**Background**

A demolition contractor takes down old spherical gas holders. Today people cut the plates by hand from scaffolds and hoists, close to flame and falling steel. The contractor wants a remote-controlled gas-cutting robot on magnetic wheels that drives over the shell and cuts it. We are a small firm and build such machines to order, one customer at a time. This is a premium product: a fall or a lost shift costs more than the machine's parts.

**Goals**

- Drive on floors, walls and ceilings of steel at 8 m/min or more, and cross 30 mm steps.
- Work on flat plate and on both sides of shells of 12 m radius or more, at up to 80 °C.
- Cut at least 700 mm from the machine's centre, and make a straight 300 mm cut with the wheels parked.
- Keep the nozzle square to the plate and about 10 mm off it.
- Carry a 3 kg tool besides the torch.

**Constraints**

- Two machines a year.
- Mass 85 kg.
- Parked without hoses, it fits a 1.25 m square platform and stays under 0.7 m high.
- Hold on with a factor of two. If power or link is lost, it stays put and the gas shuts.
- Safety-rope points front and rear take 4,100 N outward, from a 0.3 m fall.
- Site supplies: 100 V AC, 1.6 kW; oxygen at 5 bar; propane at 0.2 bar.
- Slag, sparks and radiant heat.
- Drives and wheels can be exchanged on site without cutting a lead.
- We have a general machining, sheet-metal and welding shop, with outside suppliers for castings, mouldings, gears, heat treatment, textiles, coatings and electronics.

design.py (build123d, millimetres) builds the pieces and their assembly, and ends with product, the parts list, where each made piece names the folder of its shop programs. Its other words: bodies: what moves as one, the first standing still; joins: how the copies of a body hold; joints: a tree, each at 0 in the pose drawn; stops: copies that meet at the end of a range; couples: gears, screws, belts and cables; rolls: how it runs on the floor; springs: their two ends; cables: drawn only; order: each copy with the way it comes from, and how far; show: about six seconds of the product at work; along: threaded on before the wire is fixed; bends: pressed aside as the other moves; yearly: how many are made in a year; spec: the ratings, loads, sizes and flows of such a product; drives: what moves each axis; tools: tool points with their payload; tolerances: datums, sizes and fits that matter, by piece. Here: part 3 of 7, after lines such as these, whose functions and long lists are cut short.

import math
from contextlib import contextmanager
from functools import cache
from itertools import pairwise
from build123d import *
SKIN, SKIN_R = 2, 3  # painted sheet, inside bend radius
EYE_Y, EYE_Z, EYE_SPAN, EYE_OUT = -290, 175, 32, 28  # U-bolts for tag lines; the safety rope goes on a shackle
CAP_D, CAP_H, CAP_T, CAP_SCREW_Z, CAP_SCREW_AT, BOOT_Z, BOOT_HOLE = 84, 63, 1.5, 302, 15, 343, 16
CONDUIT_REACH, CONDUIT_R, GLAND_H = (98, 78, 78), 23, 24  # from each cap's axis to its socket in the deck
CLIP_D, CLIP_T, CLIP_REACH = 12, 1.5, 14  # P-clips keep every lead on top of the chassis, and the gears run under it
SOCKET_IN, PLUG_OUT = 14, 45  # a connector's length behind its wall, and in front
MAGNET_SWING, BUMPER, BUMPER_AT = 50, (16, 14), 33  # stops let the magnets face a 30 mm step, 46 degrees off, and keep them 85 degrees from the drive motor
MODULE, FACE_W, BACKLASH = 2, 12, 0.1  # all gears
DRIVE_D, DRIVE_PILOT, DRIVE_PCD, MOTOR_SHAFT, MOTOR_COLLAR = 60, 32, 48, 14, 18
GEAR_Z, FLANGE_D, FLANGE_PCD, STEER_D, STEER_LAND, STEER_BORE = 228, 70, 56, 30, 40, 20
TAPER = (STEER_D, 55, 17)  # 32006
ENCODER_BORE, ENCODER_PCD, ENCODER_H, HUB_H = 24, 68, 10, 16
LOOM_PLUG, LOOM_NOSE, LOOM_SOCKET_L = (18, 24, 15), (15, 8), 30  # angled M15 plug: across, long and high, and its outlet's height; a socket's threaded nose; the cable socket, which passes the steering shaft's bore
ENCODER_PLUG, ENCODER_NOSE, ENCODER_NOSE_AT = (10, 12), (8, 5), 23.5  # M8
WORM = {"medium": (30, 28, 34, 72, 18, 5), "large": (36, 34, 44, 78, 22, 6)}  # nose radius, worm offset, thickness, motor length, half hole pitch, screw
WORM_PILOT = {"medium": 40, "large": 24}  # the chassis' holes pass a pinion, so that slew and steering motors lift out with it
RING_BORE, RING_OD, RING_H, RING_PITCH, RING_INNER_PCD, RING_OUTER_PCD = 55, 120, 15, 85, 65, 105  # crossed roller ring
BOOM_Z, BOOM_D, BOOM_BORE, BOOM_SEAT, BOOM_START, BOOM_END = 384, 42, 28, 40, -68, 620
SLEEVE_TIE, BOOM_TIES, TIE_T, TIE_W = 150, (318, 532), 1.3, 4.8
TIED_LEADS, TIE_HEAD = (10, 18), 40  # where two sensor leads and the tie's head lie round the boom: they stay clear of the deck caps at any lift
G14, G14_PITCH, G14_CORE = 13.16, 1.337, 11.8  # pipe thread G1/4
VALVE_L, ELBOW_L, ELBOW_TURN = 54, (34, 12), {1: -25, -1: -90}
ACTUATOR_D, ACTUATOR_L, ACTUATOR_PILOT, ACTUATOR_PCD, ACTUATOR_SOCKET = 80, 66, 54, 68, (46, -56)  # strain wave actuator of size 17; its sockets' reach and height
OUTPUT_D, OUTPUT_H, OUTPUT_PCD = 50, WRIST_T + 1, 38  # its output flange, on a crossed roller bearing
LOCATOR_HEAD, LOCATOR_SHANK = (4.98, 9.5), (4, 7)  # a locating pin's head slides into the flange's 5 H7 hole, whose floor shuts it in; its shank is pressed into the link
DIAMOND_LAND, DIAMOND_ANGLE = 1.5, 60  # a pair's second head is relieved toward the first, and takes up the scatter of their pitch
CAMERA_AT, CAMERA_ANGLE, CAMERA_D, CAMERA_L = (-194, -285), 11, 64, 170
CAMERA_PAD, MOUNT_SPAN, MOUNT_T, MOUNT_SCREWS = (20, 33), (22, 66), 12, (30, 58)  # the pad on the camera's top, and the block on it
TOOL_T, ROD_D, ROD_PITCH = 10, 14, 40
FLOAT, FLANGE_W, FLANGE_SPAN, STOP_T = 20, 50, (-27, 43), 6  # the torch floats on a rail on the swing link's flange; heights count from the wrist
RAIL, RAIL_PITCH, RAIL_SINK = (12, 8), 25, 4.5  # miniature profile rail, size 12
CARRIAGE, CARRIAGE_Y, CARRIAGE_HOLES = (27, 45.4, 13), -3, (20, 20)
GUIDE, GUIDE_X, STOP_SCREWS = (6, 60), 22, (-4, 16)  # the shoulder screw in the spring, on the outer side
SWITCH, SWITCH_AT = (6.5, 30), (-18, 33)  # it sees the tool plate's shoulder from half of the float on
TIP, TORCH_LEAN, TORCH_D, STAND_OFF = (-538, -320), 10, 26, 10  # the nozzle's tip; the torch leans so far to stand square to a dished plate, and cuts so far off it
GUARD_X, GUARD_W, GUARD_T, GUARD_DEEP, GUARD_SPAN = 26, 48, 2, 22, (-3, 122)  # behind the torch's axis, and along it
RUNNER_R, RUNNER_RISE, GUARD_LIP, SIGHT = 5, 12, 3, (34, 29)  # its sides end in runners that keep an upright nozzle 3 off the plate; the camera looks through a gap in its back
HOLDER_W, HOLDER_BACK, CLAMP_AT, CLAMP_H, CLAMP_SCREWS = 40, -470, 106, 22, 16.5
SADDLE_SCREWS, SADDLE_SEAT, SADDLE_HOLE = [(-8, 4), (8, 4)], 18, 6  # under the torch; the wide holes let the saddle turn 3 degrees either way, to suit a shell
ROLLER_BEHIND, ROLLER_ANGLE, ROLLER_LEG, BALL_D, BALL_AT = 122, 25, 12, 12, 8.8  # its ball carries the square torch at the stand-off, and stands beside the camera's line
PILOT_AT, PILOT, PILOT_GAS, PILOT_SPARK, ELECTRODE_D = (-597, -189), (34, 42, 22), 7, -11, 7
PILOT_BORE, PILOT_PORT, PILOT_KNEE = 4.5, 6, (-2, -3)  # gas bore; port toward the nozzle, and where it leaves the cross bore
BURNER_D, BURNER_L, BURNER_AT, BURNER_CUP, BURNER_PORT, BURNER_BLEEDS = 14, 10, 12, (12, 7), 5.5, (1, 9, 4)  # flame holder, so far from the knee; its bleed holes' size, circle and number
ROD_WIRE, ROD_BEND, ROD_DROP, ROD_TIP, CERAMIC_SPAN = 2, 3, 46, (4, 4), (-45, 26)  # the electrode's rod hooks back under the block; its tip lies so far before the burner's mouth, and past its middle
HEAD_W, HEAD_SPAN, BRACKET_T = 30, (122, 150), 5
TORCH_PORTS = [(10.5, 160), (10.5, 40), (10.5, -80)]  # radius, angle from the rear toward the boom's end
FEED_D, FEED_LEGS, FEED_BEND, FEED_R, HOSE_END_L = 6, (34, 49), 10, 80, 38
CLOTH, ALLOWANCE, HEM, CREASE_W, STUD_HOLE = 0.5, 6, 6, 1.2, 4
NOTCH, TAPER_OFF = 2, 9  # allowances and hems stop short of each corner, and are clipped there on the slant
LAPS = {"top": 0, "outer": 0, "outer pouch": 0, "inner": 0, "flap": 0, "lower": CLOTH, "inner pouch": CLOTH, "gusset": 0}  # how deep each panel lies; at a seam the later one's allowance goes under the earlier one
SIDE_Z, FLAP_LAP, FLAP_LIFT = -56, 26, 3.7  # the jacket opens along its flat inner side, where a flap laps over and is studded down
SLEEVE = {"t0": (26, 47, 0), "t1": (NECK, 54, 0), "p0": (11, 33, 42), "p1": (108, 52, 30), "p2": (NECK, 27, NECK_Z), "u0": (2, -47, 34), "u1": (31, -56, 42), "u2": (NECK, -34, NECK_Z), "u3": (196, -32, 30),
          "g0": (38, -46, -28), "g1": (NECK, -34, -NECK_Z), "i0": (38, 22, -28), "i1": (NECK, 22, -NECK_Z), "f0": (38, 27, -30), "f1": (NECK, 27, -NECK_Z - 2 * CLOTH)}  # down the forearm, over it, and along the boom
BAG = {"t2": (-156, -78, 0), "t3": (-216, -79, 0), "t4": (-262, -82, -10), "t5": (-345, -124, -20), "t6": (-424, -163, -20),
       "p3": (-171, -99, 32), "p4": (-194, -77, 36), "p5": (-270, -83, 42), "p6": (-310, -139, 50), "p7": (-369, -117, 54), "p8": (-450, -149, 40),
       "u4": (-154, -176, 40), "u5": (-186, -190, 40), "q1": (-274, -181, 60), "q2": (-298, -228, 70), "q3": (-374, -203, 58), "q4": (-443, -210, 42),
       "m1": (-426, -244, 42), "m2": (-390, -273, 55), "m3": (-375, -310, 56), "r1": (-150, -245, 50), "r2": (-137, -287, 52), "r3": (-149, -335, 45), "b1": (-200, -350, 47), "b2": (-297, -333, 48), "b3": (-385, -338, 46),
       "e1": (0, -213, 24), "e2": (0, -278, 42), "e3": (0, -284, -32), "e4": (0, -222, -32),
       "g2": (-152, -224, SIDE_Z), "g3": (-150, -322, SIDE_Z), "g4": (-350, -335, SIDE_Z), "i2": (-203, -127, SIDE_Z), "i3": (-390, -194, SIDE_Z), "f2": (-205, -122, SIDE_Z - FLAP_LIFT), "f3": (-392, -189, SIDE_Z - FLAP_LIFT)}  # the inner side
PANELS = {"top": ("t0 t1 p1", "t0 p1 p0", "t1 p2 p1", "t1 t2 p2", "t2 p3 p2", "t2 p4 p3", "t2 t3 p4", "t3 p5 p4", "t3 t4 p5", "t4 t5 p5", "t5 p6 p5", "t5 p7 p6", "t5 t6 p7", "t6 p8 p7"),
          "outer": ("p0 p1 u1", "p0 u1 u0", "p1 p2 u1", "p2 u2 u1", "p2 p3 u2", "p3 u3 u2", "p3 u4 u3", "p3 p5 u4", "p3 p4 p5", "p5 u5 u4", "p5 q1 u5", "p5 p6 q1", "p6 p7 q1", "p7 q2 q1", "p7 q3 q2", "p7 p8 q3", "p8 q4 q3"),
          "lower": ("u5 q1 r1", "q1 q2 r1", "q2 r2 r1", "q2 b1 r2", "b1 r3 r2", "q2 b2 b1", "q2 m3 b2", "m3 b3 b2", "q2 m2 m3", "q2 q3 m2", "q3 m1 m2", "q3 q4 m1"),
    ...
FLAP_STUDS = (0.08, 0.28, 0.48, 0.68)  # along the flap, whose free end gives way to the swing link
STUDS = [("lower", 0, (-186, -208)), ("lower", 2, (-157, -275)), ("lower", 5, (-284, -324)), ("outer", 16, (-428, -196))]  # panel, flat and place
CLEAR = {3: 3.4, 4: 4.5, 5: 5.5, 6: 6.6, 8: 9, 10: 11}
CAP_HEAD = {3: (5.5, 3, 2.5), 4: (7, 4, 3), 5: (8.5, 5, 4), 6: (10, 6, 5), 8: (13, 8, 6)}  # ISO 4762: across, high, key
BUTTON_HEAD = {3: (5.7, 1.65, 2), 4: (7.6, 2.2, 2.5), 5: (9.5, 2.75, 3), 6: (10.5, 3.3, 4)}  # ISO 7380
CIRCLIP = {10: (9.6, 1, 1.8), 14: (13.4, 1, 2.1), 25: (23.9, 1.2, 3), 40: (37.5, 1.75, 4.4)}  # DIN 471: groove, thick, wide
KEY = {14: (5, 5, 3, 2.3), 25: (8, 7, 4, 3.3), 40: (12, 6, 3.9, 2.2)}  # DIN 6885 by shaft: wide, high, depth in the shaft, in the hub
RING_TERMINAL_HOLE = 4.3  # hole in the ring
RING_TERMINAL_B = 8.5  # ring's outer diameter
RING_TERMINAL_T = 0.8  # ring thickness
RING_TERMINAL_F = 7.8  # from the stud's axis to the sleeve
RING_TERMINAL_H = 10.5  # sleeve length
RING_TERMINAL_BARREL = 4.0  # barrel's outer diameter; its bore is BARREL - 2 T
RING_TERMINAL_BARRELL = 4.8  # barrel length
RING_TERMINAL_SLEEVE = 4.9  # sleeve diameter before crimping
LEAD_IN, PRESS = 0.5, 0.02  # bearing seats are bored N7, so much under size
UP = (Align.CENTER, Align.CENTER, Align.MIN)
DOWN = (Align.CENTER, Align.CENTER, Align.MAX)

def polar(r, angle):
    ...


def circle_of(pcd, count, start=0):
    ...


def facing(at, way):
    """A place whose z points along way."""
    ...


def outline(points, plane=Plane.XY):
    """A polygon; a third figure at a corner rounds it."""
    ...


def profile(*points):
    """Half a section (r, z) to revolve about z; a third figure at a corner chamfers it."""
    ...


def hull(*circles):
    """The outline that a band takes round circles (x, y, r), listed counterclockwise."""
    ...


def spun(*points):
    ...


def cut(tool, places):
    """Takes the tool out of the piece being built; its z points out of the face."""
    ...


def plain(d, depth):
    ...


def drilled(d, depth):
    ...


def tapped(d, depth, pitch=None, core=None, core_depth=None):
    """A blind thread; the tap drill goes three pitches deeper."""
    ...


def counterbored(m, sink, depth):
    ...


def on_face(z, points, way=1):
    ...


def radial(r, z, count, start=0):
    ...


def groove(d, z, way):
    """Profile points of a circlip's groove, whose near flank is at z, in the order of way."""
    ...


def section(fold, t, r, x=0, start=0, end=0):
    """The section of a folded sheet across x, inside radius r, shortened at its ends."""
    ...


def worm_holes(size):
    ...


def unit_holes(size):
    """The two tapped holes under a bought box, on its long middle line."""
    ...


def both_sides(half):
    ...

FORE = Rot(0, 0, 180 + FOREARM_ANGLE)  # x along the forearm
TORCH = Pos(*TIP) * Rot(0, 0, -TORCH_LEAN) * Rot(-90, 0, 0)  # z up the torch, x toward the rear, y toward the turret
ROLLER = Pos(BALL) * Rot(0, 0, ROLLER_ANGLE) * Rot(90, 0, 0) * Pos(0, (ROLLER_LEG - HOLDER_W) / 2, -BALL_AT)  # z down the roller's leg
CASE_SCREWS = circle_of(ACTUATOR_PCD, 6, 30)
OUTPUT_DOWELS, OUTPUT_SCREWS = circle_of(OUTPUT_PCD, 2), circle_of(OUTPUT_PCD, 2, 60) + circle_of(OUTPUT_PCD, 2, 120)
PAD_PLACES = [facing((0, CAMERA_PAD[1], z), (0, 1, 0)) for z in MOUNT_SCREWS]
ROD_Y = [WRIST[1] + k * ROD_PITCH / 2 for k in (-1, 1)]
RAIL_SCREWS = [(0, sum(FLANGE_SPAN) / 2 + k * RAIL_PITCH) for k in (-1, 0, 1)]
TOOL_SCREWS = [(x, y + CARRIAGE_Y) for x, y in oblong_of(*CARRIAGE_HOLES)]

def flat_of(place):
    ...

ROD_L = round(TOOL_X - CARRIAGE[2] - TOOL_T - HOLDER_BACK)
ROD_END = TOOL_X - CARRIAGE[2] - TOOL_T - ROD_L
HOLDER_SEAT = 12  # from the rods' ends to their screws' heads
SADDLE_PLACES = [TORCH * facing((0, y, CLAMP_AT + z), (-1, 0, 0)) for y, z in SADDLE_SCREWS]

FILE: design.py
def make_torch_holder():
    """Carries guard and clamp in front, and the height roller on a leg behind."""
    face = lambda along: flat_of(TORCH * Pos(GUARD_X + GUARD_T, 0, along))
    leg = lambda across, up: flat_of(ROLLER * Pos(across, 0, -up))
    under, foot, tail = ROD_Y[0] - ROD_D / 2 - 1, face(56), ROD_END + ROD_L - 2
    root = lambda across: (*leg(across, (foot[1] - leg(across, 0)[1]) / math.cos(math.radians(ROLLER_ANGLE))), 6.5)
    body = [foot, face(146), (ROD_END, face(146)[1]), (ROD_END, under), (tail, under), (tail, foot[1])]
    with BuildPart() as holder:
        extrude(outline(body), HOLDER_W / 2, both=True)
        extrude(outline([*body, root(11), leg(11, 0), leg(-11, 0), root(-11)], Plane.XY.offset(-HOLDER_W / 2)), ROLLER_LEG, dir=(0, 0, 1))
        with Locations((ROD_END + 4, under - 1)):
            Cylinder(6.5, HOLDER_W, mode=Mode.SUBTRACT)  # relief in the corner
        cut(counterbored(6, 30, 30 + HOLDER_SEAT + 1), [facing((ROD_END - HOLDER_SEAT - 30, y, 0), (-1, 0, 0)) for y in ROD_Y])
        cut(tapped(5, 12), [p * Pos(0, 0, -GUARD_X - GUARD_T) for p in SADDLE_PLACES])
        cut(tapped(6, 14), [ROLLER])
    return holder.part


def make_torch_guard():
    """x along the torch, z = 0 its face toward the flame."""
    half, (low, top), bend = GUARD_W / 2, GUARD_SPAN, 2 * GUARD_T
    with BuildPart() as guard:
        extrude(section([(-half, GUARD_DEEP), (-half, 0), (half, 0), (half, GUARD_DEEP)], GUARD_T, GUARD_T, low), top - low, dir=(1, 0, 0))
        side = [(top, 0), (GUARD_LIP, 0), (GUARD_LIP, bend), (low, bend, RUNNER_R), (low, bend + 2 * RUNNER_R - 2, RUNNER_R), (low + RUNNER_RISE, GUARD_DEEP), (top, GUARD_DEEP)]
        extrude(outline(side, Plane.XZ), half, both=True, mode=Mode.INTERSECT)
        with BuildSketch():
            RectangleRounded(2 * SIGHT[1], SIGHT[0], 6)
        extrude(amount=GUARD_T, mode=Mode.SUBTRACT)
        cut(plain(CLEAR[5], GUARD_T), on_face(GUARD_T, [(CLAMP_AT + z, y) for y, z in SADDLE_SCREWS]))
    return guard.part


def clamp_half(corners, length, hole):
    """z along the torch, from its axis toward +x."""
    with BuildPart() as half:
        with BuildSketch():
            add(outline(corners))
            Circle(TORCH_D / 2, mode=Mode.SUBTRACT)
        extrude(amount=CLAMP_H / 2, both=True)
        cut(plain(hole, length), [facing((length, k * CLAMP_SCREWS, 0), (1, 0, 0)) for k in (-1, 1)])
    return half.part


def make_torch_saddle():
    half = CLAMP_SCREWS + 4.5
    with BuildPart() as saddle:
        add(clamp_half([(0.5, -half), (GUARD_X, -half), (GUARD_X, half), (0.5, half)], GUARD_X, 4))
        for hole in (counterbored(5, SADDLE_SEAT, GUARD_X), plain(SADDLE_HOLE, GUARD_X)):
            cut(hole, [facing((0, y, z), (-1, 0, 0)) for y, z in SADDLE_SCREWS])
    return saddle.part


def make_torch_cap():
    half = CLAMP_SCREWS + 4.5
    return clamp_half([(0.5, -half), (15, -half, 1), (15, -12), (18, -7), (18, 7), (15, 12), (15, half, 1), (0.5, half)], 15, CLEAR[4])


HEAD_SCREWS = [flat_of(TORCH * Pos(x, 0, sum(HEAD_SPAN) / 2)) for x in (-8, 8)]
PILOT_SCREWS = [(-2, y) for y in (3, 14)]
ELECTRODE_SCREW = facing((PILOT_SPARK, 15, PILOT[2] / 2), (0, 0, 1))  # holds the electrode
PILOT_PLUG = facing((PILOT[0] / 2, PILOT_KNEE[1], 0), (1, 0, 0))  # shuts the cross bore
BURNER_MOUTH = BURNER_L + 2  # where the head's bore has left the slanting face
PILOT_AIM = Vector(TIP) - Vector(PILOT_AT) - Vector(PILOT_KNEE)  # from the knee to the nozzle's tip
BURNER = Location(Plane(origin=PILOT_KNEE, x_dir=Vector(0, 0, 1).cross(PILOT_AIM), z_dir=PILOT_AIM)) * Pos(0, 0, BURNER_AT)  # z along the flame, x away from the electrode


def make_pilot_bracket():
    y0, y1 = PILOT_AT[1] - 3, PILOT_AT[1] + 20
    with BuildPart() as strip:
        extrude(outline([(PILOT_AT[0] - 9, y0, 3), (HEAD_SCREWS[1][0] + 7, y0 - 4, 3), (HEAD_SCREWS[1][0] + 7, y1 - 5, 3), (PILOT_AT[0] + 30, y1 + 1), (PILOT_AT[0] - 9, y1, 3)]), BRACKET_T, dir=(0, 0, 1))
        cut(plain(CLEAR[4], BRACKET_T), on_face(BRACKET_T, HEAD_SCREWS + [(PILOT_AT[0] + x, PILOT_AT[1] + y) for x, y in PILOT_SCREWS]))
    return strip.part


def make_pilot_block():
    """y up; the mixture comes down one bore, crosses over, and leaves by the burner head, which points at the nozzle's tip. The electrode passes right through, beside the gas."""
    w, h, t = PILOT
    with BuildPart() as block:
        Box(w, h, t)
        chamfer(block.edges().filter_by(Axis.Z), 1)
        cut(tapped(10, 8, 1, 9, 11), [facing((PILOT_GAS, h / 2, 0), (0, 1, 0))])  # M10 x 1
        cut(drilled(PILOT_BORE, h / 2 - PILOT_KNEE[1]), [facing((PILOT_GAS, h / 2, 0), (0, 1, 0))])
        cut(plain(ELECTRODE_D, h), [facing((PILOT_SPARK, h / 2, 0), (0, 1, 0))])
        cut(drilled(BURNER_D, BURNER_MOUTH), [BURNER * Pos(0, 0, BURNER_MOUTH)])
        cut(drilled(PILOT_PORT, BURNER_AT), [BURNER])
        cut(plain(3, t / 2), [ELECTRODE_SCREW])
        cut(tapped(6, 6.6, core_depth=w / 2 - PILOT_KNEE[0]), [PILOT_PLUG])
        cut(tapped(4, 6), on_face(-t / 2, PILOT_SCREWS, -1))
    return block.part


def make_burner_head():
    """A flame holder: a tenth of the mixture bleeds into the cup round the main jet, slows there to 0.4 m/s, and burns as a ring that keeps the jet alight."""
    r, (cup, deep), (bleed, pcd, count) = BURNER_D / 2 - 0.03, BURNER_CUP, BURNER_BLEEDS
    with BuildPart() as head:
        revolve(profile((BURNER_PORT / 2, 0), (r, 0), (r, BURNER_L), (cup / 2, BURNER_L), (cup / 2, BURNER_L - deep), (BURNER_PORT / 2, BURNER_L - deep)), Axis.Z)
        cut(plain(bleed, BURNER_L - deep), on_face(BURNER_L - deep, circle_of(pcd, count)))
    return head.part


def feed_path():
    """Rises along y and leans back."""
    with BuildLine() as path:
        first = Line((0, 0), (0, FEED_LEGS[0]))
        bend = JernArc(first @ 1, first % 1, FEED_R, -FEED_BEND)
        PolarLine(bend @ 1, FEED_LEGS[1], 90 - FEED_BEND)
    return path.wire()


def make_feed_tube():
    with BuildPart() as tube:
        with BuildSketch(Plane.XZ):
            Circle(FEED_D / 2)
            Circle(FEED_D / 2 - 1, mode=Mode.SUBTRACT)
        sweep(path=feed_path())
    return tube.part


# ---- heat jacket: each panel is cut flat, with its seam allowances and hems, which are clipped at the corners
def on_forearm(down, over, z):
    return (FORE * Pos(down, -over, z)).position

CORNERS = {**{name: on_forearm(*p) for name, p in SLEEVE.items()}, **{name: Vector(p) for name, p in BAG.items()}}
FLAT_AT = {edge: (panel, k) for panel, flats in PANELS.items() for k, names in enumerate(flats) for edge in pairwise([*names.split(), names.split()[0]])}
FLAP_DOWN = on_forearm(0, -1, 0)


def flat_plane(panel, k):
    """The middle of the cloth; z points outward."""
    a, b, c = [CORNERS[name] for name in PANELS[panel][k].split()[:3]]
    return Plane(origin=a, x_dir=b - a, z_dir=(b - a).cross(c - a)).offset(-LAPS[panel])


def edge_fold(a, b):
    """How the cloth goes on at a flat's edge: the angle by which it turns inward, the radius of its middle, how far before the edge that begins, and the width of what is folded in."""
    panel, k = FLAT_AT[a, b]
    along, normal, r = (CORNERS[b] - CORNERS[a]).normalized(), flat_plane(panel, k).z_dir, 1.5 * CLOTH
    turn_to = lambda other: math.atan2(normal.cross(other).dot(along), normal.dot(other))
    if (b, a) in FLAT_AT:
        turn = turn_to(flat_plane(*FLAT_AT[b, a]).z_dir)
        over, under = sorted((panel, FLAT_AT[b, a][0]), key=list(LAPS).index)
        seam, r = over != under, max(r, CREASE_W / abs(turn))
        early = (LAPS[over] + CLOTH * seam - LAPS[under]) / math.sin(turn) + LAPS[under] * math.tan(turn / 2)
        rounding = r * math.tan(abs(turn) / 2)
        if panel == under:  # a crease, or the allowance that goes round the corner
            return turn, r, early + rounding, ALLOWANCE * seam
        return 0, r, LAPS[under] * math.sin(turn) - early * math.cos(turn) + rounding, 0  # the edge that lies on that allowance
    if a[0] == b[0] == "f":
        turn = turn_to(FLAP_DOWN.cross(along).normalized())
        return turn, r, r * math.tan(turn / 2), FLAP_LAP
    return (0, r, 0, 0) if a[0] == b[0] == "i" else (math.pi, r, r, HEM)  # a selvedge under the flap; a hem


def flat_edges(panel, k):
    """Each edge of a flat, by its corners' names, as the two ends of the line at which its fold begins."""
    plane, names = flat_plane(panel, k), PANELS[panel][k].split()
    edges = list(pairwise([*names, names[0]]))
    ways = [(CORNERS[b] - CORNERS[a]).normalized() for a, b in edges]
    backs = [edge_fold(*edge)[2] for edge in edges]
    ends = [CORNERS[name] - plane.z_dir * LAPS[panel] + (ways[i] * backs[i - 1] - ways[i - 1] * backs[i]) / ways[i - 1].cross(ways[i]).dot(plane.z_dir) for i, name in enumerate(names)]
    return dict(zip(edges, pairwise([*ends, ends[0]])))


def clip_at(corner, panel, k):
    """An allowance keeps to its half of each corner of the flat that it lies under."""
    names = PANELS[panel][k].split()
    before, after = [CORNERS[names[(names.index(corner) + step) % len(names)]] - CORNERS[corner] for step in (-1, 1)]
    return max(TAPER_OFF, ALLOWANCE / math.tan(math.radians(before.get_angle(after)) / 2))


@cache
def cloth_panel(panel):
    """Its flats, allowances and hems as (corners, normal), and the folds between them as (from, to, start, end, axis, angle, radius)."""
    edges = [flat_edges(panel, k) for k in range(len(PANELS[panel]))]
    leaves, folds = [([a for a, _ in lines.values()], flat_plane(panel, k).z_dir) for k, lines in enumerate(edges)], []
    for k, lines in enumerate(edges):
        normal = leaves[k][1]
        for (a, b), (start, end) in lines.items():
            (turn, r, _, width), along = edge_fold(a, b), (end - start).normalized()
            axis, angle = Axis(start - normal * math.copysign(r, turn), along), math.degrees(turn)
            over = lambda p: axis.position + (p - axis.position).rotate(Axis((0, 0, 0), along), angle)
            beyond, length = FLAT_AT.get((b, a)), (end - start).length
            far, near = [(p - start).dot(along) for p in flat_edges(*beyond)[b, a]] if beyond else (length, 0)
            start, end = start + along * (max(near, 0) + NOTCH), start + along * (min(far, length) - NOTCH)
            if width:
                out, clips = along.cross(normal) * width, [clip_at(corner, *beyond) if beyond else TAPER_OFF for corner in (a, b)]
                leaves.append(([over(p) for p in (end, start, start + out + along * clips[0], end + out - along * clips[1])], over(start + normal) - over(start)))
                folds.append((k, len(leaves) - 1, start, end, axis, angle, r))
            elif turn and beyond[1] > k:
                folds.append((k, beyond[1], start, end, axis, angle, r))
    return leaves, folds


def stud_places(panel):
    """On the cloth's inner face."""
    if panel in ("inner", "flap"):
        a, b = CORNERS["f2"], CORNERS["f3"]
        down = Vector(0, 0, 1).cross(b - a).normalized() * (FLAP_LAP - 10)
        return [facing(a + (b - a) * share + down + Vector(0, 0, CLOTH / 2 + FLAP_LIFT * (panel == "inner")), (0, 0, -1)) for share in FLAP_STUDS]
    planes = [(flat_plane(panel, k), at) for name, k, at in STUDS if name == panel]
    return [facing(Axis((*at, 0), (0, 0, 1)).intersect(plane) - plane.z_dir * CLOTH / 2, plane.z_dir) for plane, at in planes]


def jacket_panel(panel):
    leaves, folds = cloth_panel(panel)
    face = lambda corners: Face(Wire.make_polygon(corners))
    with BuildPart() as cloth:
        for corners, normal in leaves:
            extrude(face([p - normal * CLOTH / 2 for p in corners]), CLOTH, dir=normal)
        for k, _, start, end, axis, angle, _ in folds:
            half = leaves[k][1] * CLOTH / 2
            revolve(face([start - half, end - half, end + half, start + half]), axis if angle > 0 else -axis, abs(angle))
        if stud_places(panel):
            cut(plain(STUD_HOLE, 3 * CLOTH), [p * Pos(0, 0, 2 * CLOTH) for p in stud_places(panel)])
    return cloth.part


def make_jacket_top():
    return jacket_panel("top")


def make_outer_jacket():
    return jacket_panel("outer")


def make_lower_jacket():
    return jacket_panel("lower")


def make_jacket_gusset():
    return jacket_panel("gusset")


def make_inner_jacket():
    return jacket_panel("inner")


def make_jacket_flap():
    return jacket_panel("flap")


def make_outer_pouch():
    return jacket_panel("outer pouch")


def make_inner_pouch():
    return jacket_panel("inner pouch")


# ================================================================ bought parts and units, drawn to their outside sizes
def key_socket(across, z, depth):
    extrude(outline(circle_of(across / math.cos(math.pi / 6), 6), Plane.XY.offset(z)), -depth, mode=Mode.SUBTRACT)


def hexagon(across, z0, z1):
    extrude(outline(circle_of(across / math.cos(math.pi / 6), 6), Plane.XY.offset(z0)), z1 - z0)


def left_hand_notch(across, z):
    """Marks the corners of a nut with a left-hand thread."""
    cut(make_sleeve(across + 0.4, 2 * across, 1.2), [Pos(0, 0, z)])


def shank(d, length):
    return [(0, -length), (d / 2, -length, 0.1 * d)]


def make_cap_screw(d, length):
    across, high, key = CAP_HEAD[d]
    with BuildPart() as screw:
        revolve(profile(*shank(d, length), (d / 2, 0), (across / 2, 0), (across / 2, high, 0.1 * d), (0, high)), Axis.Z)
        key_socket(key, high, 0.55 * d)
    return screw.part


def make_button_screw(d, length):
    across, high, key = BUTTON_HEAD[d]
    with BuildPart() as screw:
        with BuildSketch(Plane.XZ):
            with BuildLine():
                Polyline((0.4 * d, high), (0, high), (0, -length), (0.4 * d, -length), (d / 2, 0.1 * d - length), (d / 2, 0), (across / 2, 0), (across / 2, 0.15 * high))
                RadiusArc((0.4 * d, high), (across / 2, 0.15 * high), 0.62 * across)
            make_face()
        revolve(axis=Axis.Z)
        key_socket(key, high, 0.6 * high)
    return screw.part


def make_countersunk_screw(d, length):
    with BuildPart() as screw:
        revolve(profile(*shank(d, length), (d / 2, -0.62 * d), (1.12 * d, 0), (0, 0)), Axis.Z)
        key_socket(BUTTON_HEAD[d][2], 0, 0.4 * d)
    return screw.part


def make_set_screw(d, length):
    with BuildPart() as screw:
        revolve(profile(*shank(d, length), (d / 2, 0), (0, 0)), Axis.Z)
        key_socket(d / 2, 0, 0.4 * length)
    return screw.part


def make_nut(d, across, high):
    with BuildPart() as nut:
        hexagon(across, 0, high)
        Cylinder(d / 2, high, align=UP, mode=Mode.SUBTRACT)
    return nut.part


def make_lock_nut(d, across, high, overall):
    with BuildPart() as nut:
        add(make_nut(d, across, high))
        add(spun((d / 2 + 0.1, high), (0.47 * across, high), (0.47 * across, overall, 0.7), (d / 2 + 0.1, overall)))
    return nut.part


def make_bearing_nut():  # KM6
    with BuildPart() as nut:
        revolve(profile((STEER_D / 2, 0), (19, 0), (22.5, 2), (22.5, 7), (STEER_D / 2, 7)), Axis.Z)
        with PolarLocations(22.5, 4):
            Box(4, 5, 7, align=UP, mode=Mode.SUBTRACT)
    return nut.part


def make_dowel(d, length):
    return spun((0, 0), (d / 2, 0, 0.1 * d), (d / 2, length, 0.1 * d), (0, length))


def make_round_pin():
    """z = 0 is its shoulder, which stops on the link; the head points to -z."""
    (head, high), (shank, deep) = LOCATOR_HEAD, LOCATOR_SHANK
    r = (shank + PRESS) / 2
    return spun((0, -high), (head / 2, -high, LEAD_IN), (head / 2, 0), (r, 0), (r, deep, LEAD_IN), (0, deep))


def make_diamond_pin():
    """Like the round one; the two lands of its head bear along y."""
    (head, high), slope = LOCATOR_HEAD, math.tan(math.radians(DIAMOND_ANGLE / 2))
    apex = (math.sqrt(head**2 - DIAMOND_LAND**2) + DIAMOND_LAND / slope) / 2
    with BuildPart() as pin:
        add(make_round_pin())
        with BuildSketch():
            Circle(head)
            Polygon((apex * slope, 0), (0, apex), (-apex * slope, 0), (0, -apex), mode=Mode.SUBTRACT)
        extrude(amount=-high, mode=Mode.SUBTRACT)
    return pin.part


def make_ring_terminal_terminal():
    with BuildPart() as terminal:
        with BuildSketch():
            Circle(RING_TERMINAL_B / 2)
            with Locations((RING_TERMINAL_F / 2 - 0.1, 0)):
                Rectangle(RING_TERMINAL_F - 0.2, 0.85 * RING_TERMINAL_BARREL)  # the neck, which runs into the barrel
            Circle(RING_TERMINAL_HOLE / 2, mode=Mode.SUBTRACT)
        extrude(amount=RING_TERMINAL_T)
        with BuildSketch(Plane.YZ.offset(RING_TERMINAL_F - 0.8)):
            with Locations((0, RING_TERMINAL_BARREL / 2)):
                Circle(RING_TERMINAL_BARREL / 2)
                Circle(RING_TERMINAL_BARREL / 2 - RING_TERMINAL_T, mode=Mode.SUBTRACT)
        extrude(amount=RING_TERMINAL_BARRELL)
    return terminal.part


def make_ring_terminal_sleeve():
    with BuildPart() as sleeve:
        with BuildSketch(Plane.YZ.offset(RING_TERMINAL_F)):
            with Locations((0, RING_TERMINAL_BARREL / 2)):
                Circle(RING_TERMINAL_SLEEVE / 2)
                Circle(RING_TERMINAL_BARREL / 2 + 0.03, mode=Mode.SUBTRACT)
        extrude(amount=RING_TERMINAL_H)
        fillet(sleeve.edges().filter_by(GeomType.CIRCLE).group_by(Axis.X)[-1].sort_by(SortBy.RADIUS)[-1], 0.2)
    return sleeve.part


def make_sleeve(bore, outside, length):
    return spun((bore / 2, 0), (outside / 2, 0), (outside / 2, length), (bore / 2, length))


def make_circlip(d):
    floor, thick, wide = CIRCLIP[d]
    with BuildPart() as clip:
        with BuildSketch():
            with Locations((-0.2 * wide, 0)):
                Circle(floor / 2 + 0.8 * wide)
            with Locations((floor / 2 + 0.4 * wide, 0)):
                RectangleRounded(1.8 * wide, 4 * wide, 0.3 * wide)
            Circle(floor / 2, mode=Mode.SUBTRACT)
            Rectangle(d, 1.3 * wide, align=(Align.MIN, Align.CENTER), mode=Mode.SUBTRACT)
            with Locations(*[(floor / 2 + 0.55 * wide, k * 1.3 * wide) for k in (-1, 1)]):
                Circle(0.3 * wide, mode=Mode.SUBTRACT)
        extrude(amount=thick)
    return clip.part


def make_key(d, length, rounded):
    """Lies in the seat on a shaft's +x side, from z = 0."""
    wide, high, sunk, _ = KEY[d]
    with BuildPart() as key:
        with BuildSketch(Plane.YZ.offset(d / 2 - sunk)):
            with Locations((0, length / 2)):
                SlotOverall(length, wide, rotation=90) if rounded else Rectangle(wide, length)
        extrude(amount=high)
    return key.part


def make_inner_ring(bore, outside, wide):
    """Of a sealed ball bearing; the row of balls is drawn as a ridge on it."""
    r, ball = bore / 2 + 0.16 * (outside - bore), 0.1 * (outside - bore)
    return spun((bore / 2, 0), (r, 0), (r, wide / 2 - ball), (r + ball, wide / 2), (r, wide / 2 + ball), (r, wide), (bore / 2, wide))


def make_outer_ring(bore, outside, wide):
    r, ball, land = bore / 2 + 0.16 * (outside - bore) + 0.05, 0.1 * (outside - bore), outside / 2 - 0.14 * (outside - bore)
    return spun((r, 0.3), (land, 0.3), (land, 0), (outside / 2, 0, 0.3), (outside / 2, wide, 0.3), (land, wide), (land, wide - 0.3), (r, wide - 0.3), (r, wide / 2 + ball), (r + ball, wide / 2), (r, wide / 2 - ball))


def make_taper_cup():
    """Its back is on z = 0."""
    return spun((22.05, 0), (TAPER[1] / 2, 0, 0.6), (TAPER[1] / 2, 13), (25.75, 13))


def make_taper_cone():
    """With its rollers as one cone; its back is on z = 17."""
    return spun((STEER_D / 2, 0), (18, 0), (18, 1.5), (22.43, 1.5), (25.7, 13), (24.5, 15), (21, 15), (21, TAPER[2]), (STEER_D / 2, TAPER[2], 0.6))


def make_shaft_seal():
    return spun((STEER_LAND / 2 + 1, 0), (TAPER[1] / 2, 0), (TAPER[1] / 2, 7, 0.5), (25.5, 7), (25.5, 2), (22.5, 2), (22.5, 6), (STEER_LAND / 2 + 0.8, 6), (STEER_LAND / 2 - 0.01, 5), (STEER_LAND / 2 - 0.01, 4))


def make_slew_outer_ring():
    p, h, c = RING_PITCH / 2 + 0.1, 4, RING_H / 2
    with BuildPart() as ring:
        revolve(profile((p, 0), (RING_OD / 2, 0, 0.7), (RING_OD / 2, RING_H, 0.7), (p, RING_H), (p, c + h), (p + h, c), (p, c - h)), Axis.Z)
        cut(spun((0, 0), (4.75, 0), (4.75, -5.4), (2.75, -5.4), (2.75, -RING_H), (0, -RING_H)), on_face(RING_H, circle_of(RING_OUTER_PCD, 8)))
    return ring.part


def make_slew_inner_ring():
    p, h, c = RING_PITCH / 2, 4, RING_H / 2
    with BuildPart() as ring:
        revolve(profile((RING_BORE / 2, 0, 0.7), (p, 0), (p, c - h), (p + h, c), (p, c + h), (p, RING_H), (RING_BORE / 2, RING_H, 0.7)), Axis.Z)
        cut(plain(5, RING_H), on_face(RING_H, circle_of(RING_INNER_PCD, 8)))
    return ring.part


WORM_SINK = {"medium": 9, "large": 10}


def worm_lead(size):
    """Where a worm motor's lead leaves, toward +y."""
    r, offset, thick, length, *_ = WORM[size]
    return offset, r + length + thick / 3, thick / 2


def make_worm_case(size):
    """Gearbox, motor and encoder; z = 0 is its mounting face, and the shaft leaves toward -z."""
    r, offset, thick, length, _, screw = WORM[size]
    far = offset + math.copysign(thick / 2, offset)
    with BuildPart() as case:
        extrude(outline([(x, y, 0.3 * r) for x, y in ((-math.copysign(r, offset), -r), (far, -r), (far, r), (-math.copysign(r, offset), r))]), thick, dir=(0, 0, 1))
        with Locations(facing((offset, r - 8, thick / 2), (0, 1, 0))):
            add(spun((0, 0), (thick / 2 - 1, 0), (thick / 2 - 1, length + 8, 1), (thick / 2 - 3, length + 8), (thick / 2 - 3, length + 8 + thick / 3, 2), (0, length + 8 + thick / 3)))
        Cylinder(WORM_PILOT[size] / 2 - 0.02, 3, align=DOWN)
        cut(plain(MOTOR_COLLAR + 0.1, 13), on_face(-3, [(0, 0)], -1))
        cut(counterbored(screw, WORM_SINK[size], thick), on_face(thick, worm_holes(size)))
    return case.part


def make_keyed_output(collar):
    """A gear motor's shaft with its key; the pinion sits on the collar, so far from the mounting face."""
    r, end = MOTOR_SHAFT / 2, -collar - FACE_W
    with BuildPart() as shaft:
        revolve(profile((0, end - 2.8), (r, end - 2.8, LEAD_IN), *groove(MOTOR_SHAFT, end, -1)[::-1], (r, -collar), (MOTOR_COLLAR / 2, -collar), (MOTOR_COLLAR / 2, 9.9), (0, 9.9)), Axis.Z)
        with Locations((0, 0, end)):
            add(make_key(MOTOR_SHAFT, FACE_W, False))
    return shaft.part


def make_actuator_case():
    """Reducer, motor, brake, encoders and driver; z = 0 is its mounting face, and its two sockets face +x."""
    r, bore, (reach, z) = ACTUATOR_D / 2, OUTPUT_D / 2 + 0.05, ACTUATOR_SOCKET
    with BuildPart() as case:
        revolve(profile((0, -ACTUATOR_L), (r, -ACTUATOR_L, 2), (r, 0, LEAD_IN), (ACTUATOR_PILOT / 2 - 0.02, 0), (ACTUATOR_PILOT / 2 - 0.02, 3, LEAD_IN), (bore, 3), (bore, -10), (0, -10)), Axis.Z)
        with Locations((reach, 0, z)):
            Box(12, 28, 12, align=(Align.MAX, Align.CENTER, Align.CENTER))
        cut(plain(4, 11), on_face(0, CASE_SCREWS))
    return case.part


def make_actuator_output():
    with BuildPart() as output:
        revolve(profile((0, -9.9), (OUTPUT_D / 2, -9.9), (OUTPUT_D / 2, OUTPUT_H, LEAD_IN), (0, OUTPUT_H)), Axis.Z)
        cut(plain(5, 10), on_face(OUTPUT_H, OUTPUT_SCREWS + OUTPUT_DOWELS))
    return output.part


def make_bumper():
    """Rubber on a flanged steel sleeve, which its screw clamps."""
    d, high = BUMPER
    return spun((2.6, 0), (d / 2, 0), (d / 2, high, 1), (4.5, high), (4.5, high - 5), (2.6, high - 5))


DRIVE_STACK = (70, 118, 142, 155)  # where gearhead, motor, brake and encoder end


def make_drive_gearhead():
    bore = MOTOR_COLLAR / 2 + 0.05
    with BuildPart() as head:
        revolve(profile((bore, -3), (DRIVE_PILOT / 2 - 0.02, -3, LEAD_IN), (DRIVE_PILOT / 2 - 0.02, 0), (DRIVE_D / 2, 0, 1), (DRIVE_D / 2, DRIVE_STACK[0], 1), (0, DRIVE_STACK[0]), (0, 10), (bore, 10)), Axis.Z)
        cut(plain(5, 10), on_face(0, circle_of(DRIVE_PCD, 4, 45), -1))
    return head.part


def make_drive_stage(k, d):
    """Motor, brake or encoder, behind the gearhead."""
    return spun((0, DRIVE_STACK[k - 1]), (d / 2, DRIVE_STACK[k - 1], 1), (d / 2, DRIVE_STACK[k], 2), (0, DRIVE_STACK[k]))


def make_drive_encoder():
    """With the socket for motor, brake and encoder on its end."""
    with BuildPart() as stage:
        add(make_drive_stage(3, 44))
        with Locations((0, 0, DRIVE_STACK[-1])):
            Cylinder(LOOM_NOSE[0] / 2, LOOM_NOSE[1], align=UP)
    return stage.part


def make_loom_plug():
    """Its coupling ring screws onto a socket's nose from +z; the loom leaves toward +x."""
    (d, size, outlet), (nose, deep) = LOOM_PLUG, LOOM_NOSE
    with BuildPart() as plug:
        revolve(profile((nose / 2, 0.5), (d / 2, 0.5, 0.5), (d / 2, size, 3), (0, size), (0, deep), (nose / 2, deep)), Axis.Z)
        with Locations(facing((0, 0, outlet), (1, 0, 0))):
            Cylinder(6, size, align=UP)
        cut(plain(7.2, 6), [facing((size, 0, outlet), (1, 0, 0))])
    return plug.part


def make_loom_socket():
    """On the end of a wheel module's loom, which leaves toward -z."""
    r, (nose, deep) = LOOM_PLUG[0] / 2, LOOM_NOSE
    return spun((0, 6 - LOOM_SOCKET_L), (3.6, 6 - LOOM_SOCKET_L), (3.6, -LOOM_SOCKET_L), (r, -LOOM_SOCKET_L, 3), (r, 0), (nose / 2, 0), (nose / 2, deep), (0, deep))


def make_encoder_plug():
    (d, high), (nose, deep) = ENCODER_PLUG, ENCODER_NOSE
    return spun((nose / 2, 0), (d / 2, 0), (d / 2, high, 2), (1.6, high), (1.6, high - 3), (0, high - 3), (0, deep + 0.5), (nose / 2, deep + 0.5))


def make_encoder_case(bore, pcd, socket=False):
    with BuildPart() as case:
        revolve(profile((bore / 2 + 4.1, 0), (pcd / 2 + 4, 0), (pcd / 2 + 4, 3), (pcd / 2 - 4, 3), (pcd / 2 - 4, ENCODER_H, 1.5), (bore / 2 + 4.1, ENCODER_H), (bore / 2 + 4.1, 7), (bore / 2 + 7, 7), (bore / 2 + 7, 3), (bore / 2 + 4.1, 3)), Axis.Z)
        cut(plain(CLEAR[3], 3), on_face(3, circle_of(pcd, 2)))
        if socket:
            with Locations((ENCODER_NOSE_AT, 0, ENCODER_H)):
                Cylinder(ENCODER_NOSE[0] / 2, ENCODER_NOSE[1], align=UP)
    return case.part


def hub_screw(bore):
    return radial(bore / 2 + 4, (ENCODER_H + HUB_H) / 2, 1, 90)


def make_encoder_hub(bore):
    r = bore / 2
    with BuildPart() as hub:
        revolve(profile((r, 0.5), (r + 4, 0.5), (r + 4, 3.1), (r + 6.9, 3.1), (r + 6.9, 6.9), (r + 4, 6.9), (r + 4, HUB_H), (r, HUB_H)), Axis.Z)
        cut(plain(3, 5), hub_screw(bore))
    return hub.part


def make_gland(d, across, high, bore, thread=9):
    with BuildPart() as gland:
        revolve(profile((0, -thread), (d / 2, -thread), (d / 2, 6), (0.46 * across, 6), (0.46 * across, high, 0.14 * across), (0, high)), Axis.Z)
        hexagon(across, 0, 4)
        hexagon(across, 7, 0.7 * high)
        cut(plain(bore, high + thread), on_face(high, [(0, 0)]))
    return gland.part


CONDUIT_D, CONDUIT_IN = 13, 8


def make_deck_socket():
    """Goes into the deck from below and is held by a nut on top, so that it stays on the body's loom when the deck comes off; z = 0 is the deck's top."""
    return spun((0, 6 - SOCKET_IN), (7.5, 6 - SOCKET_IN), (7.5, -SOCKET_IN), (9.5, -SOCKET_IN), (9.5, -SKIN - 3), (13, -SKIN - 3), (13, -SKIN), (10, -SKIN), (10, 3.5), (9, 3.5), (9, 12, 1), (0, 12))


def make_conduit_plug():
    """Its coupling ring screws onto the deck's socket, and its back holds the conduit."""
    floor = GLAND_H - CONDUIT_IN
    return spun((9, 4), (11, 4, 0.5), (11, 15, 1), (9.5, 15), (9.5, GLAND_H, 2), (CONDUIT_D / 2, GLAND_H), (CONDUIT_D / 2, floor), (0, floor), (0, 12), (9, 12))


def make_socket(d):
    """A keyed round connector's panel half, on a thread d; its leads leave toward -z."""
    with BuildPart() as socket:
        revolve(profile((0, -SOCKET_IN), (d / 2, -SOCKET_IN, 1), (d / 2, 0), (d / 2 + 3, 0), (d / 2 + 3, 3, 1), (d / 2 - 1, 3), (d / 2 - 1, 12, 1), (0, 12)), Axis.Z)
        cut(plain(d - 5, 6), on_face(-SOCKET_IN, [(0, 0)], -1))
    return socket.part


def make_plug(d):
    """Its other half: coupling ring, body and cable gland."""
    r = d / 2
    with BuildPart() as plug:
        revolve(profile((r - 1, 3.5), (r + 2, 3.5, 1), (r + 2, 18, 1), (r, 18), (r, PLUG_OUT, 2), (0, PLUG_OUT), (0, 12), (r - 1, 12)), Axis.Z)
        cut(plain(d - 8, 6), on_face(PLUG_OUT, [(0, 0)]))
    return plug.part


def make_tether_plug():
    """Its saddle clamp takes the weight of the hanging cable."""
    with BuildPart() as plug:
        add(make_plug(25))
        with Locations((0, 0, PLUG_OUT - 7)):
            Box(42, 12, 10)
        with Locations(*[facing((k * 17, 6, PLUG_OUT - 7), (0, 1, 0)) for k in (-1, 1)]):
            Cylinder(3.5, 2.5, align=UP)
        cut(plain(17, 6), on_face(PLUG_OUT, [(0, 0)]))
    return plug.part


def make_clip():
    """The leads run along x; the tab lies toward +y."""
    r = CLIP_D / 2 + CLIP_T
    with BuildPart() as clip:
        with BuildSketch(Plane.YZ):
            Rectangle(CLIP_REACH + 5, CLIP_T, align=(Align.MIN, Align.MIN))
            with Locations((0, r)):
                Circle(r)
                Circle(CLIP_D / 2, mode=Mode.SUBTRACT)
        extrude(amount=5, both=True)
        cut(plain(CLEAR[4], CLIP_T), on_face(CLIP_T, [(0, CLIP_REACH)]))
    return clip.part


def make_conduit(reach):
    """From its boot, which snaps into the cap at z = 0, round toward -y and into its plug on the deck."""
    run, wall = reach - CAP_D / 2 - CONDUIT_R, CAP_T + 1
    with BuildPart() as conduit:
        revolve(profile((5.5, -wall - 2), (8.3, -wall - 2), (8.8, -wall), (BOOT_HOLE / 2 - 0.05, -wall), (BOOT_HOLE / 2 - 0.05, 0), (10.5, 0), (10.5, 11, 2), (6.5, 11), (6.5, run), (5.5, run)), Axis.Z)
        with BuildSketch(Plane.XY.offset(run)):
            Circle(6.5)
            Circle(5.5, mode=Mode.SUBTRACT)
        revolve(axis=Axis((0, -CONDUIT_R, run), (1, 0, 0)), revolution_arc=90)
        with Locations(facing((0, -CONDUIT_R, run + CONDUIT_R), (0, -1, 0))):
            add(make_sleeve(CONDUIT_D - 2, CONDUIT_D, CONDUIT_IN))
        ribs = [Pos(0, 0, z) for z in range(13, int(run), 4)] + [Pos(0, -CONDUIT_R, run) * Rot(angle, 0, 0) * Pos(0, CONDUIT_R) for angle in range(5, 85, 10)]
        with Locations(*ribs):
            add(make_sleeve(CONDUIT_D - 1, CONDUIT_D + 1.6, 1.6))
    return conduit.part


def make_u_bolt():
    """Its legs point to -z, one above the other along y."""
    half, rise = EYE_SPAN / 2, EYE_OUT - 4 - EYE_SPAN / 2
    with BuildPart() as bolt:
        with BuildLine(Plane.YZ) as path:
            Line((-half, -16), (-half, rise))
            CenterArc((0, rise), half, 180, -180)
            Line((half, rise), (half, -16))
        with BuildSketch(Plane.XY.offset(-16)):
            with Locations((0, -half)):
                Circle(4)
        sweep(path=path.wire())
        with Locations((0, -half), (0, half)):
            Cylinder(7.5, 2, align=UP)
    return bolt.part


SHACKLE = (14.5, 4.5, 44)  # bow's middle radius, its bar's radius, legs


def make_shackle():
    """Hangs in the plane y z; the origin is the middle of its bow."""
    bow, bar, leg = SHACKLE
    with BuildPart() as shackle:
        with BuildLine(Plane.YZ) as path:
            Line((-bow, 6 - leg), (-bow, 0))
            CenterArc((0, 0), bow, 180, -180)
            Line((bow, 0), (bow, 6 - leg))
        with BuildSketch(Plane.XY.offset(6 - leg)):
            with Locations((0, -bow)):
                Circle(bar)
        sweep(path=path.wire())
        with Locations(*[facing((0, k * bow, -leg), (0, 1, 0)) for k in (-1, 1)]):
            add(spun((0, -5), (11, -5, 2.5), (11, 5, 2.5), (0, 5)))
        with Locations(facing((0, 0, -leg), (0, -1, 0))):
            add(spun((0, -bow - 6), (4.5, -bow - 6), (4.5, bow + 4), (6, bow + 4), (6, bow + 8, 1.5), (0, bow + 8)))
    return shackle.part


def make_box(size, ways):
    """A cased unit with two tapped holes under it and a row of terminals on top."""
    l, w, h = size
    with BuildPart() as box:
        Box(l, w, h - 8, align=UP)
        fillet(box.edges().filter_by(Axis.Z), 2)
        with Locations(Pos(0, 0, h - 8) * Rot(0, 0, 90 * (l < w))):
            Box(ways * 8 + 2, 12, 8, align=UP)
        cut(plain(5, 3), [Pos(0, 0, h) * Rot(0, 0, 90 * (l < w)) * Pos(8 * k - 4 * (ways - 1), 0) for k in range(ways)])
        cut(plain(4, 8), on_face(0, unit_holes(size), -1))
    return box.part


def make_solenoid_valve():
    """The gas runs along z from its male G1/4 to its female one; coil and needle's knob stand toward +x."""
    with BuildPart() as valve:
        Cylinder(G14 / 2, 8, align=DOWN)
        hexagon(19, 0, 20)
        with Locations((0, 0, 20)):
            Box(22, 22, VALVE_L - 20, align=UP)
        with Locations(facing((8, 0, 11), (1, 0, 0))):
            add(spun((0, 0), (4.5, 0), (4.5, 16), (8, 16, 1), (8, 26, 1), (0, 26)))
        with Locations(facing((11, 0, 37), (1, 0, 0))):
            Cylinder(6, 38, align=UP)
        cut(spun((0, 0), (G14 / 2, 0), (G14 / 2, -10), (2.5, -10), (2.5, -VALVE_L - 8), (0, -VALVE_L - 8)), on_face(VALVE_L, [(0, 0)]))
    return valve.part


def make_valve_coil():
    with BuildPart() as coil:
        with Locations((12, 0, 37)):
            Box(32, 30, 30, align=(Align.MIN, Align.CENTER, Align.CENTER))
        fillet(coil.edges().filter_by(Axis.X), 5)
        cut(plain(12, 32), [facing((44, 0, 37), (1, 0, 0))])
    return coil.part


def make_valve_yoke():
    """The steel frame round three sides of the coil."""
    with BuildPart() as yoke:
        extrude(section([(16.5, 22), (16.5, 53.5), (-16.5, 53.5), (-16.5, 22)], 1.5, 1, 14), 28, dir=(1, 0, 0))
    return yoke.part


def make_elbow(reach):
    """Male G1/4 toward -z, female toward +y."""
    with BuildPart() as elbow:
        Cylinder(G14 / 2, 8, align=DOWN)
        hexagon(17, 0, reach - 8)
        with Locations((0, 2, reach)):
            Box(18, 22, 18)
        cut(plain(5, reach + 8), on_face(-8, [(0, 0)], -1))
        cut(spun((0, 0), (G14 / 2, 0), (G14 / 2, -9), (2.5, -9), (2.5, -15), (0, -15)), [facing((0, 13, reach), (0, 1, 0))])
    return elbow.part


def make_gas_fitting(body, across, hose, fuel=False):
    """Male G1/4 below; a body so long, then the nut and the crimped ferrule of its hose."""
    with BuildPart() as fitting:
        revolve(profile((0, -8), (G14 / 2, -8), (G14 / 2, 0), (across / 2 - 1, 0), (across / 2 - 1, body, 1), (hose / 2 + 1, body + 0.01), (hose / 2 + 1, body + 28, 1), (0, body + 28)), Axis.Z)
        hexagon(across, 0, 5)
        hexagon(across, body + 1, body + 12)
        if fuel:
            left_hand_notch(across, body + 6)
        cut(plain(5, body + 36), on_face(body + 28, [(0, 0)]))
    return fitting.part


def make_torch():
    """z runs up from the nozzle's tip; three passages lead from the hose nipples, each with its non-return valve, into one chamber, and a single bore from there to the nozzle's seat."""
    with BuildPart() as torch:
        revolve(profile((0, 68), (TORCH_D / 2 - 1, 68, 1), (TORCH_D / 2 - 1, 72), (TORCH_D / 2 - 2, 73), (TORCH_D / 2 - 1, 74), (TORCH_D / 2 - 1, 90), (TORCH_D / 2, 90), (TORCH_D / 2, HEAD_SPAN[0]), (0, HEAD_SPAN[0])), Axis.Z)
        hexagon(20, 56, 68)
        with BuildSketch(Plane.XY.offset(HEAD_SPAN[0])):
            RectangleRounded(HEAD_W + 4, HEAD_W, 4)
        extrude(amount=HEAD_SPAN[1] - HEAD_SPAN[0])
        with Locations(*on_face(HEAD_SPAN[1], [polar(r, -angle) for r, angle in TORCH_PORTS])):
            add(spun((0, 0), (4.5, 0), (4.5, 14), (6, 14), (6, 24), (0, 24)))
        with Locations(*on_face(HEAD_SPAN[1] + 2, [polar(r, -angle) for r, angle in TORCH_PORTS])):
            add(make_nut(8, 12, 9))
        cut(plain(3, 30), on_face(HEAD_SPAN[1] + 24, [polar(r, -angle) for r, angle in TORCH_PORTS]))
        cut(spun((0, 0), (12, 0), (12, -3), (2.5, -3), (2.5, -80), (6, -80), (6, -90), (0, -90)), on_face(HEAD_SPAN[1] - 4, [(0, 0)]))
        cut(plain(4, 7), [facing((x, HEAD_W / 2, sum(HEAD_SPAN) / 2), (0, 1, 0)) for x in (-8, 8)])
    return torch.part


def make_nozzle():
    return spun((1, 0), (3.5, 0), (5.5, 18), (5.5, 50), (7, 50), (7, 56), (6, 56), (6, 66), (2, 66), (2, 20))


def make_hose_nut(thread, fuel=False):
    with BuildPart() as nut:
        revolve(profile((0, 0), (6, 0), (6, 17), (4.5, 17), (4.5, 20), (3, 20), (3, 32), (0, 32)), Axis.Z)
        hexagon(14, 0, 15)
        if fuel:
            left_hand_notch(14, 7)
        cut(spun((0, 0), (thread / 2, 0), (thread / 2, -9), (1.75, -9), (1.75, -32), (0, -32)), on_face(0, [(0, 0)], -1))
    return nut.part


def make_ferrule():
    return spun((3, 20), (6.5, 20, 0.5), (6.5, HOSE_END_L, 1), (3, HOSE_END_L))


MIXER_L = 56


def make_pilot_mixer():
    with BuildPart() as mixer:
        revolve(profile((0, -7), (5, -7), (5, 0), (6.5, 0), (6.5, MIXER_L, 1), (0, MIXER_L)), Axis.Z)
        hexagon(14, 30, 42)
        cut(spun((0, 0), (FEED_D / 2, 0), (FEED_D / 2, -9), (2, -9), (2, -MIXER_L - 7), (0, -MIXER_L - 7)), on_face(MIXER_L, [(0, 0)]))
        cut(plain(3, 14), [facing((0, 7, 18), (0, 1, 0))])  # air inlets
    return mixer.part


def make_electrode():
    """In the pilot block's coordinates. Its rod lies in the flame for 13 mm, and the tip sparks 3 mm to the burner's rim."""
    top, tip = PILOT[1] / 2, (BURNER * Pos(ROD_TIP[1], 0, BURNER_L + ROD_TIP[0])).position
    foot = (PILOT_SPARK, top + CERAMIC_SPAN[0])
    with BuildPart() as electrode:
        with BuildLine() as rod:
            FilletPolyline(foot, (PILOT_SPARK, -ROD_DROP), (tip.X, tip.Y), radius=ROD_BEND)
        with BuildSketch(Plane(origin=foot, z_dir=(0, 1, 0))):
            Circle(ROD_WIRE / 2)
        sweep(path=rod.wire())
        with Locations(facing(foot, (0, 1, 0))):
            Cylinder(ELECTRODE_D / 2 - 0.02, CERAMIC_SPAN[1] - CERAMIC_SPAN[0], align=UP)
    return electrode.part

BOOT_BEND, BOOT_L = Pos(0, 0, 42) * Rot(0, 7, 0), 146


def make_electrode_boot():
    """It follows the lead, which leans back."""
    with BuildPart() as boot:
        revolve(profile((0, CERAMIC_SPAN[1]), (ELECTRODE_D / 2 - 0.1, CERAMIC_SPAN[1]), (ELECTRODE_D / 2 - 0.1, 4), (4.5, 4), (4.5, 20), (5.5, 22), (5.5, 32), (6.5, 34), (6.5, 44), (0, 44)), Axis.Z)
        with Locations(BOOT_BEND):
            add(spun((0, -3), (6.3, -3), (6.8, 3), (6.8, 92), (5.2, 94), (5.2, BOOT_L), (0, BOOT_L)))
    return boot.part


def make_camera():
    with BuildPart() as camera:
        revolve(profile((0, 3), (18, 3), (18, 0), (CAMERA_D / 2, 0, 1), (CAMERA_D / 2, 20), (CAMERA_D / 2 - 2, 22), (CAMERA_D / 2 - 2, CAMERA_L - 12, 4), (8, CAMERA_L - 12), (8, CAMERA_L, 1), (0, CAMERA_L)), Axis.Z)
        with Locations((0, 0, MOUNT_SPAN[0])):
            Box(*CAMERA_PAD, MOUNT_SPAN[1] - MOUNT_SPAN[0], align=(Align.CENTER, Align.MIN, Align.MIN))
        cut(plain(5, 11), PAD_PLACES)
    return camera.part


def make_height_roller():
    """A ball transfer unit on an M6 stud."""
    with BuildPart() as roller:
        revolve(profile(*shank(6, 12), (3, 0), (8, 0), (8, 10, 2), (0, 10)), Axis.Z)
        with Locations((0, 0, BALL_AT)):
            Sphere(BALL_D / 2)
    return roller.part


def rail_bar(length, play=0):
    """The rail's section, along y, with a ball track in each side."""
    w, h = RAIL[0] / 2 + play, RAIL[1]
    return extrude(outline(both_sides([(w, -play), (w, 3.6), (w - 1, 4.6), (w - 1, 5.4), (w, 6.4), (w, h + play)]), Plane.XZ), length / 2, both=True, mode=Mode.PRIVATE)


def make_rail():
    with BuildPart() as rail:
        with Locations((0, sum(FLANGE_SPAN) / 2)):
            add(rail_bar(FLANGE_SPAN[1] - FLANGE_SPAN[0]))
        cut(spun((0, 0), (3, 0), (3, -RAIL_SINK), (1.75, -RAIL_SINK), (1.75, -RAIL[1]), (0, -RAIL[1])), on_face(RAIL[1], RAIL_SCREWS))
    return rail.part


def make_carriage():
    w, l, h = CARRIAGE
    with BuildPart() as carriage:
        with Locations((0, CARRIAGE_Y, h)):
            Box(w, l - 13, h - 3, align=DOWN)
        with Locations((0, CARRIAGE_Y, 3)):
            Box(w - 1, l, h - 3.5, align=UP)  # end caps and wipers
        add(rail_bar(2 * l, 0.05), mode=Mode.SUBTRACT)
        cut(plain(3, 3.5), on_face(h, TOOL_SCREWS))
    return carriage.part


def make_shoulder_screw():  # ISO 7379
    d, length = GUIDE
    with BuildPart() as screw:
        revolve(profile(*shank(5, length + 8), (2.5, -length), (d / 2 - 0.02, -length), (d / 2 - 0.02, 0), (5, 0), (5, 4.5, 0.5), (0, 4.5)), Axis.Z)
        key_socket(3, 4.5, 2.5)
    return screw.part


def make_switch():
    """Its sensing face is on z = 0."""
    return spun((0, -SWITCH[1]), (SWITCH[0] / 2 - 0.03, -SWITCH[1], 0.5), (SWITCH[0] / 2 - 0.03, 0, 0.3), (0, 0))


def make_tube_plug():
    grip = BOOM_BORE / 2 + 0.04  # its ribs, as pressed in
    return spun((0, -14), (grip, -14, 1), (grip, 0), (BOOM_SEAT / 2, 0), (BOOM_SEAT / 2, 2.5, 1.5), (0, 2.5))


def make_boom_tie():
    """Drawn round the boom and the two sensor leads on it."""
    held = [(0, 0, BOOM_D / 2), *((*polar(BOOM_D / 2 + 1.5, angle), 1.5) for angle in TIED_LEADS)]
    with BuildPart() as tie:
        extrude(hull(*[(x, y, r + TIE_T) for x, y, r in held]), TIE_W, dir=(0, 0, 1))
        with Locations(Rot(0, 0, TIE_HEAD) * Pos(BOOM_D / 2 + 0.5, 0, TIE_W / 2)):
            Box(5, 7, 7, align=(Align.MIN, Align.CENTER, Align.CENTER))
        extrude(hull(*held), 3 * TIE_W, both=True, mode=Mode.SUBTRACT)
    return tie.part


def make_tie(bore, tail=0):
    """Its head, and what is left of its tail, lie toward -x."""
    with BuildPart() as tie:
        with Locations((0, 0, -1.8)):
            add(make_sleeve(bore, bore + 2 * TIE_T, 3.6))
        with Locations((-bore / 2 - 0.5, 0)):
            Box(4.5, 5.5, 5.5, align=(Align.MAX, Align.CENTER, Align.CENTER))
            if tail:
                with Locations((-3, 0)):
                    Box(TIE_T, tail, 3.6, align=(Align.CENTER, Align.MAX, Align.CENTER))
    return tie.part
